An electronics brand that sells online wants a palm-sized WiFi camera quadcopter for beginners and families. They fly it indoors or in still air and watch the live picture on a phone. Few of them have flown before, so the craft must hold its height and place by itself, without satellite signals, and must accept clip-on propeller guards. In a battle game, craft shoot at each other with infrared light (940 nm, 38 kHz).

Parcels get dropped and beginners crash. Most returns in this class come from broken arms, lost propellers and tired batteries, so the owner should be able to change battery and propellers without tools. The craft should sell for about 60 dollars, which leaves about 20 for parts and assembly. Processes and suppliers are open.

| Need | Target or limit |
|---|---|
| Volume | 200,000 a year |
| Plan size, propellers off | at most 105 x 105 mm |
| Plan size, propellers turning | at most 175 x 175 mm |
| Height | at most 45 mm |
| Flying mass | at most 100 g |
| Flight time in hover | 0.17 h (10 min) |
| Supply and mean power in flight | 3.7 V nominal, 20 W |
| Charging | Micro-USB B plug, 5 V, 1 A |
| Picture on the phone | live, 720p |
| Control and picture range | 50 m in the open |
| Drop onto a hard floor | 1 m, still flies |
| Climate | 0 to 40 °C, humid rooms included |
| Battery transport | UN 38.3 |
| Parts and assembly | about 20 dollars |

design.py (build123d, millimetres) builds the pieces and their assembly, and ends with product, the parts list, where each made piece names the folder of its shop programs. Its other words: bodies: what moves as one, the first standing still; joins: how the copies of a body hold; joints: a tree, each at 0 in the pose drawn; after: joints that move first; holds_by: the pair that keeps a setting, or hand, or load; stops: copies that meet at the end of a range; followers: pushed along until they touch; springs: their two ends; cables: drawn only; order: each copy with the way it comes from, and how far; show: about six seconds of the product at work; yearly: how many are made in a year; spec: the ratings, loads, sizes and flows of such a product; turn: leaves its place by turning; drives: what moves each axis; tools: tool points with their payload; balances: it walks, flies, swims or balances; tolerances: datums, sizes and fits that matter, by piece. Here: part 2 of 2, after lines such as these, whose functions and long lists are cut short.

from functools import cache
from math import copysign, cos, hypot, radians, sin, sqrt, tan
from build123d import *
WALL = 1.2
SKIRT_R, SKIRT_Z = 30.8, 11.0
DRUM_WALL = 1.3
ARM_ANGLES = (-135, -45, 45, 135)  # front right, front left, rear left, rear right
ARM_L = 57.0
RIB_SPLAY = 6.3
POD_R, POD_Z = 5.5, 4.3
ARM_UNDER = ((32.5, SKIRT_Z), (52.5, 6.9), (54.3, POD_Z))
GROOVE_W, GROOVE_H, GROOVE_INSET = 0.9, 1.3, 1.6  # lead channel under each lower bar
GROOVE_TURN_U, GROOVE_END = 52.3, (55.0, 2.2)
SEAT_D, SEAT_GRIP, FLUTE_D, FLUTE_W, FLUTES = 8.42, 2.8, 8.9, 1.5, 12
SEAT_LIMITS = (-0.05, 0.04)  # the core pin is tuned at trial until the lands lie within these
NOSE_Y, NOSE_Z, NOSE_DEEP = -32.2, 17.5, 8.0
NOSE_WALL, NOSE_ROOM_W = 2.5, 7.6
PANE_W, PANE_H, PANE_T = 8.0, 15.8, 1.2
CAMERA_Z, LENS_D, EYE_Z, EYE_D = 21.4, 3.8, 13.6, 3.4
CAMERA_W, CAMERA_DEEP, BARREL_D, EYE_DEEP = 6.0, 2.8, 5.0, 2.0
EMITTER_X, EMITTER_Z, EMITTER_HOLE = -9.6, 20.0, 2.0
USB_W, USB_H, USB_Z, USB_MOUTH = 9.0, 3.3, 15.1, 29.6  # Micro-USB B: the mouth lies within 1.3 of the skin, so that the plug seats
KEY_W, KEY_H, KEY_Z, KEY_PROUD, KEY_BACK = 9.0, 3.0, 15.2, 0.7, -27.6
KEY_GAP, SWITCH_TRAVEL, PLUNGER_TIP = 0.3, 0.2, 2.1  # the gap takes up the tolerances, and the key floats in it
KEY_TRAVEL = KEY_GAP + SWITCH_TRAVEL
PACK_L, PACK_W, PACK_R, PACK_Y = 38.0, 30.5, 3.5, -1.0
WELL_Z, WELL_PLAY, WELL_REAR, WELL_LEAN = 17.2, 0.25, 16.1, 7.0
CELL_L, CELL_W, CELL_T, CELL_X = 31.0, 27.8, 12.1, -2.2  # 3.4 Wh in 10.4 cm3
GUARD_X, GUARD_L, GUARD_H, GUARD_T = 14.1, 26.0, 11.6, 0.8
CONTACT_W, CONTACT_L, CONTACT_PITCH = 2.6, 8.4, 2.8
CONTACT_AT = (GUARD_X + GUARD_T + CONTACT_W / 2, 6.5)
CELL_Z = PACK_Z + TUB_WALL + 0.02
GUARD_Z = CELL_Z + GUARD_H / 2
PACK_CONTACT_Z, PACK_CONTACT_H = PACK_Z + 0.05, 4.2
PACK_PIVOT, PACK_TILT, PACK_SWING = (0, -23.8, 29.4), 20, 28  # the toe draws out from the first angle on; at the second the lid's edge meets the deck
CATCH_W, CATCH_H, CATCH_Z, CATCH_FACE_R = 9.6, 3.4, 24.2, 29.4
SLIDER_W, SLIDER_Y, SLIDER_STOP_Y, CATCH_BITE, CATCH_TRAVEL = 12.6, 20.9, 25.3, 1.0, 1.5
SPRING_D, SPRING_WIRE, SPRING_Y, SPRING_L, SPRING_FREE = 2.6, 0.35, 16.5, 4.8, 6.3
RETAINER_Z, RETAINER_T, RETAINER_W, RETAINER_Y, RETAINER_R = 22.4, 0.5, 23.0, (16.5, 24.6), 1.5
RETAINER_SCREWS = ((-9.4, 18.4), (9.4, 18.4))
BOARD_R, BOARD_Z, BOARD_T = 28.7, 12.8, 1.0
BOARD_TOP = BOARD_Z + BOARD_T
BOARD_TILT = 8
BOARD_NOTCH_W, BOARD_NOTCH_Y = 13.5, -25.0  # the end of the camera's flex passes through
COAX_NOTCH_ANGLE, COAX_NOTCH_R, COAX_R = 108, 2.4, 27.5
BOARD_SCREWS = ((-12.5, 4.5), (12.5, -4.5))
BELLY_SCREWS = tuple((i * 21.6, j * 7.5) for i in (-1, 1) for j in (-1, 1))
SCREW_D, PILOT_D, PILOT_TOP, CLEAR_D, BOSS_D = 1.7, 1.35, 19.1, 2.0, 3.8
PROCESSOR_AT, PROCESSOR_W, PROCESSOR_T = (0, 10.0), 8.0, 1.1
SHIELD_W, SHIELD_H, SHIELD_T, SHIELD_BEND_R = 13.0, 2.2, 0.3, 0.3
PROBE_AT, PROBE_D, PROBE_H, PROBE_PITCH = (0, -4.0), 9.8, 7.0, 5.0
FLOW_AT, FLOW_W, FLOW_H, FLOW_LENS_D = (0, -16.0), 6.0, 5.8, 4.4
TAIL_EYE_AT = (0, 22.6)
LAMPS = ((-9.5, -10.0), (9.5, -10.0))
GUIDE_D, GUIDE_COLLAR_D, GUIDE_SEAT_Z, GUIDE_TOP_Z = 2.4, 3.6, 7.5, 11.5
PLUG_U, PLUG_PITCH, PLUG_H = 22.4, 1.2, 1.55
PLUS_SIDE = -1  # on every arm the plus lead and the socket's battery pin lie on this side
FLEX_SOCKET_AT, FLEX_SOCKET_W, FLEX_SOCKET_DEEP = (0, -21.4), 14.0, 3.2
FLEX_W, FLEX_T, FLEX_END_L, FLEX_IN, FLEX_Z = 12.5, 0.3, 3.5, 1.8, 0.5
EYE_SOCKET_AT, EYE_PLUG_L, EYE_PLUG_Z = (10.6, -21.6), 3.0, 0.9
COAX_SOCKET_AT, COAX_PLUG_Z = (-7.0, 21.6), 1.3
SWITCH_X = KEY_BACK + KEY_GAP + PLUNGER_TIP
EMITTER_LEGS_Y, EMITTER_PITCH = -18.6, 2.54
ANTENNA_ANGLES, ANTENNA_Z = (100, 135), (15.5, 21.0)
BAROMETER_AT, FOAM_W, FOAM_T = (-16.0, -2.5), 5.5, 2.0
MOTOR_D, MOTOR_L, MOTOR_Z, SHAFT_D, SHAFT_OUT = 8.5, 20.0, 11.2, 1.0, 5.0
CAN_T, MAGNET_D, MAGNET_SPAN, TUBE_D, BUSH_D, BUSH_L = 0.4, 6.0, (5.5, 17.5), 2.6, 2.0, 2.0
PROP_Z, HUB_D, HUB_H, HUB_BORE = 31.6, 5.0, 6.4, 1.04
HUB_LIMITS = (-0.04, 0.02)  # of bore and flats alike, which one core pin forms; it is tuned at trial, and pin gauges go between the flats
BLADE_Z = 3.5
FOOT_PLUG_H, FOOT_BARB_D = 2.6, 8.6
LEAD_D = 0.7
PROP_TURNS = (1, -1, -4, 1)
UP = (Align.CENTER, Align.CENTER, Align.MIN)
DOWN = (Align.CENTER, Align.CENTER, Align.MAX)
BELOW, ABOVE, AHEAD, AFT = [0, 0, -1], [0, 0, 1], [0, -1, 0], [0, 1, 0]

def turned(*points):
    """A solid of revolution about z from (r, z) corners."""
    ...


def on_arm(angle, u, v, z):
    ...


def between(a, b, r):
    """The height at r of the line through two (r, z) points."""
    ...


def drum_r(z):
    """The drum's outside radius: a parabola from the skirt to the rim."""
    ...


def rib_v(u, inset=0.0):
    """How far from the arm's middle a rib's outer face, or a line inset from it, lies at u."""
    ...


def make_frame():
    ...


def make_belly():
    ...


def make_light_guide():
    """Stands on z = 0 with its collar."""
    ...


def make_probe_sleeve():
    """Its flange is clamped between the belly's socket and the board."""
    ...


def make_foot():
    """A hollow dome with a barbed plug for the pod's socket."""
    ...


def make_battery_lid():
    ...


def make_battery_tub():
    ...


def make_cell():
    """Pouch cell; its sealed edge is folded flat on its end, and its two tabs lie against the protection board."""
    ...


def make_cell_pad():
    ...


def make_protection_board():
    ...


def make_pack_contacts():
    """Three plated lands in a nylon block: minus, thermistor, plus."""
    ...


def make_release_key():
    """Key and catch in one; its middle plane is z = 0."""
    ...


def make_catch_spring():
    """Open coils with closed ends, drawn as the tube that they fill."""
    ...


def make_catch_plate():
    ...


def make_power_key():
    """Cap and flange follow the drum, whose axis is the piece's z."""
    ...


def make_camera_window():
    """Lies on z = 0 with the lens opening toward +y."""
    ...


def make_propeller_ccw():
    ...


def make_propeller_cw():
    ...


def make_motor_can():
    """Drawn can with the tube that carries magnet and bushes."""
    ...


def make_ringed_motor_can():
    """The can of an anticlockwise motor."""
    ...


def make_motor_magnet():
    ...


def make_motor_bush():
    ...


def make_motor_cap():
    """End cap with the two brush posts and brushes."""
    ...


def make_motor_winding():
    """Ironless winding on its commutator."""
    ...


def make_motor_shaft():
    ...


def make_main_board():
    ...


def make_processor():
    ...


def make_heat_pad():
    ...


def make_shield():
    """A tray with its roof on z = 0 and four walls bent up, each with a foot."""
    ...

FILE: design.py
def make_barometer_foam():
    """Taped to the underside of the well, so that only bare open-cell foam is pressed onto the barometer's port."""
    with BuildPart() as foam:
        with BuildSketch():
            RectangleRounded(FOAM_W, FOAM_W, 1)
        extrude(amount=FOAM_T)
    return foam.part


def make_probe():
    """Open ultrasonic transducer; it looks along +z from its base."""
    with BuildPart() as probe:
        Cylinder(PROBE_D / 2, PROBE_H, align=UP)
        chamfer(probe.edges().sort_by(Axis.Z)[-1], 0.3)
        with Locations((0, 0, PROBE_H)):
            Hole(0.7, 1)
            with PolarLocations(1.9, 6):
                Hole(0.7, 1)
            with PolarLocations(3.5, 12, 15):
                Hole(0.6, 1)
        with GridLocations(PROBE_PITCH, 0, 2, 1):
            Cylinder(0.35, BOARD_T + 0.8, align=DOWN)
    return probe.part


def make_flow_camera():
    with BuildPart() as camera:
        Box(FLOW_W, FLOW_W, 3, align=UP)
        Cylinder(FLOW_LENS_D / 2, FLOW_H, align=UP)
        with Locations((0, 0, FLOW_H)):
            CounterSinkHole(0.7, 1.5, 0.9)
    return camera.part


def make_front_camera():
    """Its shoulder is z = 0; the barrel looks along +z."""
    barrel = NOSE_WALL - PANE_T + 0.05
    with BuildPart() as camera:
        Box(CAMERA_W, CAMERA_W, CAMERA_DEEP, align=DOWN)
        Cylinder(BARREL_D / 2, barrel, align=UP)
        Cylinder(LENS_D / 2, barrel + 0.7, align=UP)
        with Locations((0, 0, barrel + 0.7)):
            CounterSinkHole(0.8, 1.4, 0.7, 110)
    return camera.part


def make_infrared_receiver():
    """Its shoulder is z = 0; the lens looks along +z."""
    with BuildPart() as eye:
        Box(5, 4, EYE_DEEP, align=DOWN)
        Cylinder(EYE_D / 2, NOSE_WALL - PANE_T, align=UP)
        fillet(eye.edges().sort_by(Axis.Z)[-1], 0.5)
    return eye.part


def make_infrared_emitter():
    """A 3 mm lamp that looks along -y, on legs bent down through the board at z = 0."""
    height, flange_y = EMITTER_Z - BOARD_TOP, -1.8
    with BuildPart() as lamp:
        with BuildSketch(Plane.XY.offset(height)):
            with BuildLine():
                Polyline((1.5, flange_y - 3.7), (1.5, flange_y - 1), (1.9, flange_y - 1), (1.9, flange_y), (0, flange_y), (0, flange_y - 5.2))
                TangentArc((0, flange_y - 5.2), (1.5, flange_y - 3.7), tangent=(1, 0))
            make_face()
        revolve(axis=Axis((0, 0, height), (0, 1, 0)))
        for side in (-1, 1):
            with Locations((side * EMITTER_PITCH / 2, 0.25, height + 0.25)):
                Box(0.5, 0.5 - flange_y, 0.5, align=(Align.CENTER, Align.MAX, Align.MAX))
                Box(0.5, 0.5, height + BOARD_T + 0.8, align=(Align.CENTER, Align.MAX, Align.MAX))
    return lamp.part


def make_battery_pins():
    """Three spring pins in a block; they press on the pack's lands and tip it up when it is freed. Drawn pressed in by 1 mm."""
    height = WELL_Z - 0.4 - BOARD_TOP
    with BuildPart() as block:
        Box(CONTACT_W, CONTACT_L, height, align=UP)
        with GridLocations(0, CONTACT_PITCH, 1, 3):
            Cylinder(0.75, PACK_CONTACT_Z + 0.2 - BOARD_TOP, align=UP)
            Cylinder(0.6, BOARD_T + 0.6, align=DOWN)
        fillet(block.edges().group_by(Axis.Z)[-1], 0.4)
    return block.part


def make_usb_socket():
    """Micro-USB B receptacle, mouth 6.9 x 1.85, at x = 0 facing +x."""
    mid = USB_Z - BOARD_TOP
    with BuildPart() as socket:
        for w, h, deep, mode in ((7.5, 2 * mid, 5, Mode.ADD), (6.9, 1.85, 3.6, Mode.SUBTRACT)):
            with BuildSketch(Plane.YZ.shift_origin((0, 0, mid))) as shell:
                Polygon((-w / 2, h / 2), (-w / 2, 0.75 - h / 2), (0.75 - w / 2, -h / 2), (w / 2 - 0.75, -h / 2), (w / 2, 0.75 - h / 2), (w / 2, h / 2), align=None)
                fillet(shell.vertices(), 0.3)
            extrude(amount=-deep, mode=mode)
        with Locations((-0.8, 0, mid + 0.35)):
            Box(3, 5, 0.6, align=(Align.MAX, Align.CENTER, Align.CENTER))
    return socket.part


def make_switch_body():
    with BuildPart() as body:
        Box(2.9, 3.5, 1.35, align=UP)
        with Locations((-1.45, 0, 0.25)):
            Box(0.8 + SWITCH_TRAVEL, 1.8, 0.9, align=(Align.MIN, Align.CENTER, Align.MIN), mode=Mode.SUBTRACT)
    return body.part


def make_switch_plunger():
    with BuildPart() as plunger:
        with Locations((-0.65, 0, 0.3)):
            Box(PLUNGER_TIP - 0.65, 1.7, 0.8, align=(Align.MAX, Align.CENTER, Align.MIN))
    return plunger.part


def plug_outline(grow):
    """Plan of a two-way motor plug, keyed by one cut corner; its leads leave toward +x."""
    x, y = 1.7 + grow, 1.5 + grow
    return [(x, y), (-x + 0.7, y), (-x, y - 0.7), (-x, -y), (x, -y)]


def make_motor_socket():
    with BuildPart() as socket:
        Box(4.5, 4.2, PLUG_H, align=UP)
        with BuildSketch(Plane.XY.offset(0.3)):
            Polygon(*plug_outline(0), align=None)
            with Locations((2, 0)):
                Rectangle(1, 2.2)
        extrude(amount=PLUG_H, mode=Mode.SUBTRACT)
    return socket.part


def make_motor_plug():
    with BuildPart() as plug:
        with BuildSketch(Plane.XY.offset(0.3)):
            Polygon(*plug_outline(0.01), align=None)
        extrude(amount=PLUG_H - 0.3)
    return plug.part


def make_flex_socket():
    """24 ways at 0.5 pitch; its mouth faces -y."""
    with BuildPart() as socket:
        Box(FLEX_SOCKET_W, FLEX_SOCKET_DEEP, 2 * FLEX_Z, align=UP)
        with Locations((0, -FLEX_SOCKET_DEEP / 2, FLEX_Z)):
            Box(FLEX_W - 0.02, FLEX_IN, FLEX_T - 0.02, align=(Align.CENTER, Align.MIN, Align.CENTER), mode=Mode.SUBTRACT)
    return socket.part


def make_flex_end():
    """The stiffened end of the camera's flex, which stands out of its socket for a grip."""
    with BuildPart() as end:
        with Locations((0, FLEX_IN - FLEX_SOCKET_DEEP / 2, FLEX_Z)):
            Box(FLEX_W, FLEX_END_L, FLEX_T, align=(Align.CENTER, Align.MAX, Align.CENTER))
    return end.part


def eye_plug_outline(grow):
    """Section of the receiver's three-way plug, keyed by one cut corner."""
    x, z = 1.4 + grow, 0.55 + grow
    return [(i, EYE_PLUG_Z + k) for i, k in ((x, z), (-x + 0.4, z), (-x, z - 0.4), (-x, -z), (x, -z))]


def make_receiver_socket():
    """Its mouth faces -y."""
    with BuildPart() as socket:
        Box(3.8, EYE_PLUG_L, 2 * EYE_PLUG_Z, align=UP)
        with BuildSketch(Plane.XZ.offset(-0.5)):
            Polygon(*eye_plug_outline(0), align=None)
        extrude(amount=EYE_PLUG_L, mode=Mode.SUBTRACT)
    return socket.part


def make_receiver_plug():
    with BuildPart() as plug:
        with BuildSketch(Plane.XZ.offset(-0.5)):
            Polygon(*eye_plug_outline(0.01), align=None)
        extrude(amount=EYE_PLUG_L)
    return plug.part


def make_coax_socket():
    """U.FL socket."""
    with BuildPart() as socket:
        Box(2.6, 2.6, 0.35, align=UP)
        Cylinder(0.9, 1.25, align=UP)
    return socket.part


def make_coax_plug():
    """U.FL plug; its lead leaves toward +x."""
    with BuildPart() as plug:
        with Locations((0, 0, 0.35)):
            Cylinder(1.2, 1.55, align=UP)
        with Locations((0, 0, COAX_PLUG_Z)):
            Box(2, 1.2, 1.2, align=(Align.MIN, Align.CENTER, Align.CENTER))
        Cylinder(0.89, 1.25, align=UP, mode=Mode.SUBTRACT)
    return plug.part


def make_antenna():
    """A foil that lies against the inside of the drum."""
    z0, z1 = ANTENNA_Z
    with BuildPart() as foil:
        with BuildSketch(Plane.XZ.rotated((0, 0, ANTENNA_ANGLES[0]))):
            with BuildLine():
                faces = [ThreePointArc(*((drum_r(z) - DRUM_WALL - inset, z) for z in (z0, (z0 + z1) / 2, z1))) for inset in (0.02, 0.27)]
                for end in (0, 1):
                    Line(faces[0] @ end, faces[1] @ end)
            make_face()
        revolve(axis=Axis.Z, revolution_arc=ANTENNA_ANGLES[1] - ANTENNA_ANGLES[0])
    return foil.part


def screw(length):
    """Pan-head screw for plastics; the head bears on z = 0."""
    r = SCREW_D / 2
    with BuildPart() as part:
        add(turned((0, -length), (0.15, -length), (r, 1.36 - length), (r, 0), (1.6, 0), (1.6, 0.8), (1.1, 1.4), (0, 1.4)))
        with Locations((0, 0, 1.4)):
            Box(1.8, 0.4, 0.8, align=DOWN, mode=Mode.SUBTRACT)
            Box(0.4, 1.8, 0.8, align=DOWN, mode=Mode.SUBTRACT)
    return part.part


def make_short_screw():
    return screw(4)


def make_long_screw():
    return screw(7)


def motor_lead(angle, side, colour):
    """From the motor's cap, out of the pod, along the channel of one rib, through the skirt to the plug."""
    def point(u, v, z, way):
        return ["airframe", list(on_arm(angle, u, side * v, z)), list(on_arm(angle, way[0], side * way[1], way[2]))]

    def channel(u):
        v = rib_v(u, GROOVE_INSET)
        return u, v, min(between(*ARM_UNDER[:2], hypot(u, v)), SKIRT_Z) + GROOVE_H - 0.5
    slope, (u, v, z) = (-1, tan(radians(RIB_SPLAY)), 0.2), channel(GROOVE_TURN_U + 1)
    run_in = (rib_v(GROOVE_TURN_U, GROOVE_INSET) - GROOVE_END[1]) / (GROOVE_END[0] - GROOVE_TURN_U)
    return {"d": LEAD_D, "finish": f"{colour} plastic", "through": [
        point(ARM_L + 1, 0.6, MOTOR_Z, (0, 0, -1)), point(GROOVE_END[0], GROOVE_END[1], POD_Z + FOOT_PLUG_H + 0.4, (-1, run_in, 0.05)),
        point(u, GROOVE_END[1] + run_in * (GROOVE_END[0] - u), z, (-1, run_in, 0.17)),
        point(*channel(GROOVE_TURN_U - 1.5), slope), point(*channel(34), slope), point(*channel(SKIRT_R - 1.6), (-1, 0, 0)),
        *(point(PLUG_U + 4.3, across, BOARD_Z - 0.9, (0, -1, 0)) for across in (4.5, 3.2)), point(PLUG_U + 1.7, PLUG_PITCH / 2, BOARD_Z - 0.9, (-1, 0, 0))]}


def lead(d, finish, *points):
    """A lead on the airframe through (place, direction) pairs."""
    return {"d": d, "finish": finish, "through": [["airframe", list(at), list(way)] for at, way in points]}


def camera_flex():
    """From the camera, through a service loop of 14 mm over the board and down the notch, to its end; drawn by its thickness."""
    start, end_y = NOSE_Y + NOSE_WALL + CAMERA_DEEP - 0.2, FLEX_SOCKET_AT[1] - FLEX_SOCKET_DEEP / 2 + FLEX_IN - FLEX_END_L
    r, high, turn_y, drop_y, end_z = 1.0, CAMERA_Z - CAMERA_W / 2, -19.5, BOARD_NOTCH_Y - 1.2, BOARD_Z - FLEX_Z
    return lead(0.2, "#b8741a plastic", *(((0, y, z), way) for y, z, way in (
        (start, high, BELOW), (start + r, high - r, AFT), (turn_y, high - r, AFT), (turn_y + r, high - 2 * r, BELOW), (turn_y, high - 3 * r, AHEAD),
        (drop_y + r, high - 3 * r, AHEAD), (drop_y, high - 4 * r, BELOW), (drop_y, end_z + r, BELOW), (drop_y + r, end_z, AFT), (end_y, end_z, AFT))))


def receiver_lead():
    """Three-core ribbon from the front receiver, through a service loop of 15 mm beside the camera and down the notch, to its plug; drawn by its thickness."""
    (x, y), z, drop_y = EYE_SOCKET_AT, BOARD_Z - EYE_PLUG_Z, BOARD_NOTCH_Y - 1.2
    return lead(0.4, "grey plastic", ((1.2, -28.4, EYE_Z + 2), ABOVE), ((2.8, -28.0, 17.2), (1, 0.5, 0)), ((4.6, -26.6, 19.2), ABOVE), ((4.8, -24.8, 21.4), AFT),
                ((5, -23, 19.4), BELOW), ((5, drop_y, BOARD_TOP), BELOW), ((6.9, drop_y, z), (1, 0, 0)), ((x - 1.8, drop_y + 0.2, z), (1, 0, 0)), ((x, y + 0.5 - EYE_PLUG_L, z), AFT))


def antenna_lead():
    """Coax from the foil's far end, in a slack bow over the board and down the notch, to its plug."""
    def point(angle, r, z, way):
        return on_arm(angle, r, 0, z), on_arm(angle, *way)
    z = BOARD_Z - COAX_PLUG_Z
    return lead(0.8, "grey plastic", point(ANTENNA_ANGLES[1] - 3, COAX_R, ANTENNA_Z[1] - 2, (0, -1, 0)), point(COAX_NOTCH_ANGLE + 12, COAX_R - 2, ANTENNA_Z[1] - 0.5, (0, -1, 0)),
                point(COAX_NOTCH_ANGLE, COAX_R, z + 5, BELOW), point(COAX_NOTCH_ANGLE, COAX_R, z + 2.8, BELOW),
                point(COAX_NOTCH_ANGLE, hypot(*COAX_SOCKET_AT) + 2, z, (-1, 0, 0)))


if __name__ == "__main__":
    pods = [Pos(*on_arm(a, ARM_L, 0, 0)) for a in ARM_ANGLES]
    motors = [p * Pos(Z=MOTOR_Z) for p in pods]
    hubs = [p * Pos(Z=PROP_Z) * Rot(Z=turn) for p, turn in zip(pods, PROP_TURNS)]
    under = lambda at: Pos(*at, BOARD_Z) * Rot(Y=180)
    ahead = lambda y, z: Pos(0, y, z) * Rot(X=90)
    plugs = [Rot(Z=a) * Pos(PLUG_U, 0, BOARD_Z) * Rot(X=180) for a in ARM_ANGLES]
    can, ringed_can = make_motor_can(), make_ringed_motor_can()
    magnet, bush, cap, winding, shaft = make_motor_magnet(), make_motor_bush(), make_motor_cap(), make_motor_winding(), make_motor_shaft()
    ccw, cw, foot, guide, eye = make_propeller_ccw(), make_propeller_cw(), make_foot(), make_light_guide(), make_infrared_receiver()
    socket, plug, short_screw, long_screw = make_motor_socket(), make_motor_plug(), make_short_screw(), make_long_screw()
    assembly = Compound(children=[
        Pos() * make_frame(),  # Frame-1
        Pos() * make_belly(),  # Belly-1
        *[p * foot for p in pods],  # Foot
        ahead(NOSE_Y + PANE_T, NOSE_Z) * make_camera_window(),  # Camera window-1
        ahead(NOSE_Y + NOSE_WALL + 0.1, CAMERA_Z) * make_front_camera(),  # Front camera-1
        ahead(NOSE_Y + NOSE_WALL + 0.02, EYE_Z) * eye,  # Infrared receiver-1
        under(TAIL_EYE_AT) * Pos(Z=EYE_DEEP) * eye,  # Infrared receiver-2
        Pos() * make_antenna(),  # Antenna-1
        Pos() * make_power_key(),  # Power key-1
        Pos(Z=CATCH_Z) * make_release_key(),  # Release key-1
        Pos(0, SPRING_Y, CATCH_Z) * Rot(X=-90) * make_catch_spring(),  # Catch spring-1
        Pos(Z=RETAINER_Z - RETAINER_T) * make_catch_plate(),  # Catch plate-1
        *[Pos(*at, RETAINER_Z - RETAINER_T) * Rot(Y=180) * short_screw for at in RETAINER_SCREWS],  # Short screw
        *[under(at) * short_screw for at in BOARD_SCREWS],  # Short screw
        *[under(at) * Pos(Z=WALL) * long_screw for at in BELLY_SCREWS],  # Long screw
        Pos(Z=BOARD_Z) * make_main_board(),  # Main board-1
        under(PROCESSOR_AT) * make_processor(),  # Processor-1
        under(PROCESSOR_AT) * Pos(Z=PROCESSOR_T) * make_heat_pad(),  # Heat pad-1
        Pos(*PROCESSOR_AT, BOARD_Z - SHIELD_H) * make_shield(),  # Shield-1
        under(PROBE_AT) * make_probe(),  # Ultrasonic probe-1
        Pos(*PROBE_AT, BOARD_Z) * make_probe_sleeve(),  # Probe sleeve-1
        under(FLOW_AT) * make_flow_camera(),  # Flow camera-1
        under(FLEX_SOCKET_AT) * make_flex_socket(),  # Flex socket-1
        under(FLEX_SOCKET_AT) * make_flex_end(),  # Flex end-1
        under(EYE_SOCKET_AT) * make_receiver_socket(),  # Receiver socket-1
        under(EYE_SOCKET_AT) * make_receiver_plug(),  # Receiver plug-1
        under(COAX_SOCKET_AT) * make_coax_socket(),  # Coax socket-1
        under(COAX_SOCKET_AT) * Rot(Z=180 - COAX_NOTCH_ANGLE) * make_coax_plug(),  # Coax plug-1
        *[p * socket for p in plugs],  # Motor socket
        *[p * plug for p in plugs],  # Motor plug
        Pos(EMITTER_X, EMITTER_LEGS_Y, BOARD_TOP) * make_infrared_emitter(),  # Infrared emitter-1
        Pos(*CONTACT_AT, BOARD_TOP) * make_battery_pins(),  # Battery pins-1
        Pos(USB_MOUTH, 0, BOARD_TOP) * make_usb_socket(),  # USB socket-1
        Pos(SWITCH_X, 0, BOARD_TOP) * make_switch_body(),  # Switch body-1
        Pos(SWITCH_X, 0, BOARD_TOP) * make_switch_plunger(),  # Switch plunger-1
        Pos(*BAROMETER_AT, WELL_Z - WALL - FOAM_T) * make_barometer_foam(),  # Barometer foam-1
        *[Pos(*at, GUIDE_SEAT_Z) * guide for at in LAMPS],  # Light guide
        Pos() * make_battery_lid(),  # Battery lid-1
        Pos() * make_battery_tub(),  # Battery tub-1
        Pos(CELL_X, PACK_Y, CELL_Z) * make_cell(),  # Cell-1
        Pos(CELL_X, PACK_Y, CELL_Z + CELL_T) * make_cell_pad(),  # Cell pad-1
        Plane((GUARD_X, PACK_Y, GUARD_Z), x_dir=(0, 1, 0), z_dir=(1, 0, 0)).location * make_protection_board(),  # Protection board-1
        Pos(*CONTACT_AT, PACK_CONTACT_Z) * make_pack_contacts(),  # Pack contacts-1
        *[p * ringed_can for p in motors[0::2]],  # Ringed motor can
        *[p * can for p in motors[1::2]],  # Motor can
        *[p * magnet for p in motors],  # Motor magnet
        *[p * Pos(Z=z) * bush for p in motors for z in (MAGNET_SPAN[0], MOTOR_L - BUSH_L)],  # Motor bush
        *[p * cap for p in motors],  # Motor cap
        *[p * winding for p in motors],  # Motor winding
        *[p * shaft for p in motors],  # Motor shaft
        *[p * ccw for p in hubs[0::2]],  # Propeller CCW
        *[p * cw for p in hubs[1::2]],  # Propeller CW
    ])

WHITE = "#eceae6 plastic"
MOTOR = "coreless brushed motor 8520, 3.7 V 2.5 A, 10000 rpm/V"
SWITCH = "side-push tact switch 3.5 x 2.9, 12 V 50 mA"
ROTORS = ("front right rotor", "front left rotor", "rear left rotor", "rear right rotor")
PROPS = ("Propeller CCW-1", "Propeller CW-1", "Propeller CCW-2", "Propeller CW-2")
CANS = ("Ringed motor can-1", "Motor can-1", "Ringed motor can-2", "Motor can-2")
SENSES = (1, -1, 1, -1)
LEAD_COLOURS = {1: ("white", "black"), -1: ("red", "blue")}  # plus, minus: each motor is timed to turn in its own sense
FOUR = (1, 2, 3, 4)
PACK = ["Battery lid-1", "Battery tub-1", "Cell-1", "Cell pad-1", "Protection board-1", "Pack contacts-1"]
UNDER_BOARD = ["Processor-1", "Ultrasonic probe-1", "Flow camera-1", "Flex socket-1", "Receiver socket-1", "Coax socket-1", "Infrared receiver-2", *(f"Motor socket-{n}" for n in FOUR)]
ON_BOARD = ["Infrared emitter-1", "Battery pins-1", "USB socket-1"]


def spin(turns):
    return {name: sense * turns * 360 for name, sense in zip(ROTORS, SENSES)}


product = {
    "name": "Mini WiFi FPV quadcopter",
    "yearly": 200000,
    "pieces": {
        "Frame": {"folder": "frame", "material": "PC-ABS", "finish": WHITE},
        "Belly": {"folder": "belly", "material": "PC-ABS", "finish": WHITE},
        "Battery lid": {"folder": "battery_lid", "material": "PC-ABS V0", "finish": "#e8291c plastic"},
        "Battery tub": {"folder": "battery_tub", "material": "PC-ABS V0", "finish": "#e8291c plastic"},
        "Propeller CCW": {"folder": "propeller_ccw", "material": "PA6", "finish": "#f4f4f4 plastic"},
        "Propeller CW": {"folder": "propeller_cw", "material": "PA6", "finish": "#f4f4f4 plastic"},
        "Foot": {"folder": "foot", "material": "silicone", "finish": "#d9d9d6 plastic"},
        "Probe sleeve": {"folder": "probe_sleeve", "material": "silicone", "finish": "black rubber"},
        "Camera window": {"folder": "camera_window", "material": "PC", "finish": "#111114 plastic"},
        "Light guide": {"folder": "light_guide", "material": "PC", "finish": "clear"},
        "Power key": {"folder": "power_key", "material": "ABS", "finish": WHITE},
        "Release key": {"folder": "release_key", "material": "acetal (POM)", "finish": WHITE},
        "Catch spring": {"folder": "catch_spring", "material": "stainless steel 304", "finish": "stainless steel"},
        "Catch plate": {"folder": "catch_plate", "material": "stainless steel 304", "finish": "stainless steel"},
        "Shield": {"folder": "shield", "material": "nickel silver", "finish": "nickel"},
        "Heat pad": {"folder": "heat_pad", "material": "silicone", "finish": "#7f9fc4 plastic"},
        "Cell pad": {"folder": "cell_pad", "material": "foam", "finish": "black rubber"},
        "Barometer foam": {"folder": "barometer_foam", "material": "foam", "finish": "black rubber"},
        "Main board": {"folder": "main_board", "material": "FR4", "finish": "green plastic"},
        "Protection board": {"folder": "protection_board", "material": "FR4", "finish": "green plastic"},
        "Motor can": {"bought": MOTOR, "finish": "chrome", "material": "steel", "grams": 2.0},
        "Ringed motor can": {"bought": MOTOR, "finish": "chrome", "material": "steel", "grams": 2.0},
        "Motor magnet": {"bought": MOTOR, "finish": "nickel", "material": "neodymium", "grams": 1.9},
        "Motor bush": {"bought": MOTOR, "finish": "bronze", "material": "sintered bronze", "grams": 0.03},
        "Motor cap": {"bought": MOTOR, "finish": "black plastic", "material": "PA6", "grams": 0.1},
        "Motor winding": {"bought": MOTOR, "finish": "copper", "material": "copper", "grams": 0.8},
        "Motor shaft": {"bought": MOTOR, "finish": "stainless steel", "material": "steel", "grams": 0.15},
        "Cell": {"bought": "lithium-polymer pouch cell 3.7 V 920 mAh 15C", "finish": "aluminium", "grams": 21},
        "Pack contacts": {"bought": "battery land connector 3-way 15 A", "finish": "black plastic", "grams": 0.35},
        "Battery pins": {"bought": "spring-pin battery connector 3-way 15 A", "finish": "gold", "grams": 0.5},
        "Processor": {"bought": "video processor STM32H743VIH6, BGA 8 x 8, 3.3 V 0.7 W", "finish": "black plastic", "grams": 0.15},
        "Front camera": {"bought": "camera module 2 MP OV2640 with 24-way flex, 3.3 V 0.15 W", "finish": "#1c1c24 plastic", "grams": 0.5},
        "Flow camera": {"bought": "optical flow camera module 3.3 V 0.05 W", "finish": "black plastic", "grams": 0.4},
        "Ultrasonic probe": {"bought": "ultrasonic transducer 10 mm 40 kHz", "finish": "aluminium", "grams": 0.9},
        "Infrared receiver": {"bought": "infrared receiver 38 kHz 3.3 V", "finish": "black plastic", "grams": 0.1},
        "Infrared emitter": {"bought": "infrared LED 3 mm 940 nm 50 mA", "finish": "#20202c plastic", "grams": 0.15},
        "Antenna": {"bought": "adhesive foil antenna 2.4 / 5 GHz with coax lead", "finish": "black plastic", "grams": 0.08},
        "USB socket": {"bought": "Micro-USB B receptacle 5 V 1.8 A", "finish": "stainless steel", "grams": 0.25},

        "Switch body": {"bought": SWITCH, "finish": "stainless steel", "grams": 0.04},
        "Switch plunger": {"bought": SWITCH, "finish": "black plastic", "grams": 0.01},
        "Motor socket": {"bought": "wire-to-board socket 1.2 mm 2-way 3 A", "finish": "black plastic", "grams": 0.04},
        "Motor plug": {"bought": "keyed crimp plug 1.2 mm 2-way 3 A", "finish": "white plastic", "grams": 0.04},
        "Flex socket": {"bought": "push-in FPC socket 0.5 mm 24-way", "finish": "#d8cdb0 plastic", "grams": 0.09},
        "Flex end": {"bought": "stiffened FPC end 0.5 mm 24-way, sold on the camera's flex", "finish": "#b8741a plastic", "grams": 0.02},
        "Receiver socket": {"bought": "wire-to-board socket 0.8 mm 3-way 0.5 A", "finish": "#d8cdb0 plastic", "grams": 0.03},
        "Receiver plug": {"bought": "keyed plug 0.8 mm 3-way 0.5 A with lead", "finish": "white plastic", "grams": 0.04},
        "Coax socket": {"bought": "U.FL coax socket", "finish": "gold", "grams": 0.02},
        "Coax plug": {"bought": "U.FL coax plug", "finish": "gold", "grams": 0.04},
        "Short screw": {"bought": "TAPPING 1.7x4"},
        "Long screw": {"bought": "TAPPING 1.7x7"},
    },
    "bodies": {
        "airframe": ["Frame-1"],
        **{name: [f"Motor shaft-{n}", f"Motor winding-{n}", prop] for n, name, prop in zip(FOUR, ROTORS, PROPS)},
        "catch": ["Release key-1"],
        "power key": ["Power key-1"],
        "plunger": ["Switch plunger-1"],
        "pack": PACK,
    },
    "joins": [
        *([can, "Frame-1", "press"] for can in CANS),
        *([f"Foot-{n}", "Frame-1", "press"] for n in FOUR),
        *([prop, f"Motor shaft-{n}", "press"] for n, prop in zip(FOUR, PROPS)),
        *([f"Motor plug-{n}", f"Motor socket-{n}", "press"] for n in FOUR),  # each clicks in by its own friction lock
        ["Flex end-1", "Flex socket-1", "press"],
        ["Receiver plug-1", "Receiver socket-1", "press"],
        ["Coax plug-1", "Coax socket-1", "press"],
        *([name, "Frame-1", "glue"] for name in ("Camera window-1", "Front camera-1", "Infrared receiver-1", "Antenna-1")),
        *([name, "Main board-1", "solder"] for name in (*UNDER_BOARD, *ON_BOARD, "Switch body-1", "Shield-1")),
        *([f"Light guide-{n}", "Belly-1", "glue"] for n in (1, 2)),
        ["Probe sleeve-1", "Ultrasonic probe-1", "press"],
        ["Barometer foam-1", "Frame-1", "glue"],
        ["Battery lid-1", "Battery tub-1", "weld"],  # ultrasonic; its energy ridge isn't drawn
        ["Cell-1", "Battery tub-1", "glue"],  # double-sided tape, as on the foams and the antenna
        ["Cell pad-1", "Cell-1", "glue"],
        ["Cell-1", "Protection board-1", "solder"],
        ["Pack contacts-1", "Protection board-1", "solder"],
    ],
    "joints": [
        *({"name": name, "type": "hinge", "on": "airframe", "moves": name, "at": list(on_arm(a, ARM_L, 0, MOTOR_Z + MOTOR_L)), "axis": ABOVE} for name, a in zip(ROTORS, ARM_ANGLES)),
        {"name": "release", "type": "slide", "on": "airframe", "moves": "catch", "at": [0, SLIDER_STOP_Y, CATCH_Z], "axis": [0, -1, 0], "range": [0, CATCH_TRAVEL]},
        {"name": "power", "type": "slide", "on": "airframe", "moves": "power key", "at": [-SKIRT_R, 0, KEY_Z], "axis": [1, 0, 0], "range": [0, KEY_TRAVEL]},
        {"name": "switch", "type": "slide", "on": "airframe", "moves": "plunger", "at": [SWITCH_X - 1, 0, BOARD_TOP + 0.7], "axis": [1, 0, 0], "range": [0, SWITCH_TRAVEL]},
        # no pin: the lid's toe rocks under the deck, and at the end of its swing the pack lifts right out
        {"name": "pack", "type": "hinge", "on": "airframe", "moves": "pack", "at": list(PACK_PIVOT), "axis": [1, 0, 0], "range": [0, PACK_SWING],
         "after": {"release": CATCH_TRAVEL}, "holds_by": ["Release key-1", "Battery lid-1"]},
    ],
    "stops": [
        {"joint": "release", "at": 0, "between": ["Release key-1", "Frame-1"]},
        {"joint": "release", "at": CATCH_TRAVEL, "between": ["Release key-1", "Catch plate-1"]},
        {"joint": "power", "at": 0, "between": ["Power key-1", "Frame-1"]},
        {"joint": "pack", "at": 0, "between": ["Battery lid-1", "Frame-1"]},
    ],
    "followers": [{"joint": "switch", "between": ["Switch plunger-1", "Power key-1"], "toward": -1}],
    "springs": [{"copy": "Catch spring-1", "from": ["airframe", [0, SPRING_Y, CATCH_Z]], "to": ["catch", [0, SPRING_Y + SPRING_L, CATCH_Z]]}],
    # 0.95 mN m per ampere. Hover: 0.21 N a rotor at 12,500 rpm and 1.6 A. Full thrust: 0.33 N at 15,600 rpm and 2.5 A
    "drives": [{"joint": name, "by": [can, f"Motor winding-{n}"], "rated": 0.0015, "peak": 0.0022, "speed": 93600, "brake": False} for n, name, can in zip(FOUR, ROTORS, CANS)],
    "tools": [{"on": "Front camera-1", "at": [0, NOSE_Y, CAMERA_Z], "payload_kg": 0}],
    "balances": True,
    # VBAT   cell 3.7 V, 5 A mean, 11 A peak: tabs, protection board (trips at 14 to 21 A; 15 A fuse), pack contacts, battery pins, inner planes of the main board
    # VBUS   Micro-USB 5 V 1 A: charger U7, which reads the pack's thermistor through the middle pin; the data pair goes through TVS array U14 to processor U1
    # +3V3   buck-boost U8, 0.8 A of its 2 A, down to a cell of 2.5 V: flight controller U4, processor U1, storage U2, radio U3, sensors
    # +2V8, +1V2   regulators U9 and U11, 0.1 A each: front camera and echo amplifier;  +15V  step-up U12, 10 mA: the probe's driver U13
    # Motors Q1 to Q4 (5 A) with flyback diodes, from U4's timer: sockets J1 to J4, two 28 AWG leads each; U4 reads each back-EMF and cuts all four on a stall
    # Front camera: flex to J7, 8-bit bus to U1.  Front infrared receiver: lead to J10.  Antenna: coax to J8.  Flow camera, probe, emitter, tail receiver, lamps: on the board
    # Stop   the power key's switch SW1 starts U8, and U4 holds it on; at a long press U4 stops the motors and lets go; pull-downs keep the four gates off
    "cables": [
        *(motor_lead(a, side, colour) for a, sense in zip(ARM_ANGLES, SENSES) for side, colour in zip((PLUS_SIDE, -PLUS_SIDE), LEAD_COLOURS[sense])),
        camera_flex(),
        receiver_lead(),
        antenna_lead(),
    ],
    "order": [
        {"put": ["Frame-1"]},
        {"put": ["Power key-1"], "path": [[4, 0, 0], [0, 0, -25]]},
        {"put": ["Release key-1"], "path": [[0, -3.7, 0], [0, 0, -30]]},
        {"put": ["Catch spring-1"], "from": BELOW, "travel": 30},
        {"put": ["Catch plate-1"], "from": BELOW, "travel": 30},
        {"put": ["Short screw-1", "Short screw-2"], "from": BELOW, "travel": 30},
        {"put": ["Front camera-1"], "path": [[0, 5, 0], [0, 0, -30]]},
        {"put": ["Infrared receiver-1"], "path": [[0, 3, 0], [0, 0, -20]]},
        {"put": ["Camera window-1"], "from": [0, -1, 0], "travel": 20},
        {"put": ["Antenna-1"], "from": BELOW, "travel": 25},
        {"put": ["Barometer foam-1"], "from": BELOW, "travel": 20},
        *({"put": [can] + [f"Motor {part}-{n}" for part in ("magnet", "cap", "winding", "shaft")] + [f"Motor bush-{2 * n - 1}", f"Motor bush-{2 * n}"],
           "from": ABOVE, "travel": 25} for n, can in zip(FOUR, CANS)),
        {"group": "electronics", "steps": [
            {"put": ["Main board-1"]},
            {"put": UNDER_BOARD, "from": BELOW, "travel": 12},
            {"put": ON_BOARD, "from": ABOVE, "travel": 12},
            {"put": ["Switch body-1", "Switch plunger-1"], "from": ABOVE, "travel": 12},
            {"put": ["Heat pad-1"], "from": BELOW, "travel": 12},
            {"put": ["Shield-1"], "from": BELOW, "travel": 12},
            {"put": ["Probe sleeve-1"], "from": BELOW, "travel": 12}]},
        # flex, receiver lead and coax hang out through the board's notches; they are plugged in from below, and their slack is pushed back
        {"put": ["@electronics"], "turn": {"at": [USB_MOUTH, 0, USB_Z], "axis": [0, -1, 0], "angle": BOARD_TILT}, "path": [[-1.1, 0, 0], [0, 0, -25]]},
        {"put": ["Short screw-3", "Short screw-4"], "from": BELOW, "travel": 20},
        {"put": [*(f"Motor plug-{n}" for n in FOUR), "Coax plug-1"], "from": BELOW, "travel": 15},
        {"put": ["Flex end-1", "Receiver plug-1"], "path": [[0, -2.2, 0], [0, 0, -15]]},
        {"group": "belly", "steps": [{"put": ["Belly-1"]}, {"put": ["Light guide-1", "Light guide-2"], "from": ABOVE, "travel": 12}]},
        {"put": ["@belly"], "from": BELOW, "travel": 20},
        {"put": [f"Long screw-{n}" for n in FOUR], "from": BELOW, "travel": 20},
        {"put": [f"Foot-{n}" for n in FOUR], "from": BELOW, "travel": 10},
        {"group": "battery", "steps": [
            {"put": ["Battery tub-1"]},
            {"group": "cell", "steps": [
                {"put": ["Protection board-1"]},
                {"put": ["Pack contacts-1"], "from": [1, 0, 0], "travel": 10},
                {"put": ["Cell-1"], "from": [-1, 0, 0], "travel": 10},
                {"put": ["Cell pad-1"], "from": ABOVE, "travel": 10}]},
            {"put": ["@cell"], "from": ABOVE, "travel": 15},
            {"put": ["Battery lid-1"], "from": ABOVE, "travel": 15}]},
        # as the pack swings shut, its eye cams the release key aside
        {"put": ["@battery"], "turn": {"at": list(PACK_PIVOT), "axis": [1, 0, 0], "angle": PACK_TILT}, "path": [[0, 1.2, 0.44], [0, 0, 25]]},
        {"put": list(PROPS), "from": ABOVE, "travel": 12},
    ],
    "show": [
        {"move": {"power": KEY_TRAVEL}, "seconds": 0.4},
        {"move": {"power": 0}, "light": True, "seconds": 0.3},
        {"move": spin(1), "seconds": 1.2},
        {"move": spin(11), "seconds": 3.5, "steady": True},
        {"move": spin(12), "seconds": 0.8},
    ],
    "tolerances": {"Frame": {"features": [{"at": list(on_arm(a, ARM_L, 0, MOTOR_Z + SEAT_GRIP / 2)), "d": SEAT_D, "size": list(SEAT_LIMITS)} for a in ARM_ANGLES]},
                   **{f"Propeller {hand}": {"features": [{"at": [0, 0, BLADE_Z], "d": HUB_BORE, "size": list(HUB_LIMITS)}]} for hand in ("CCW", "CW")}},
    "spec": {"size": [None, None, 38], "grams": 88, "volts": 3.7, "watts": 20, "run_hours": 0.17},
}
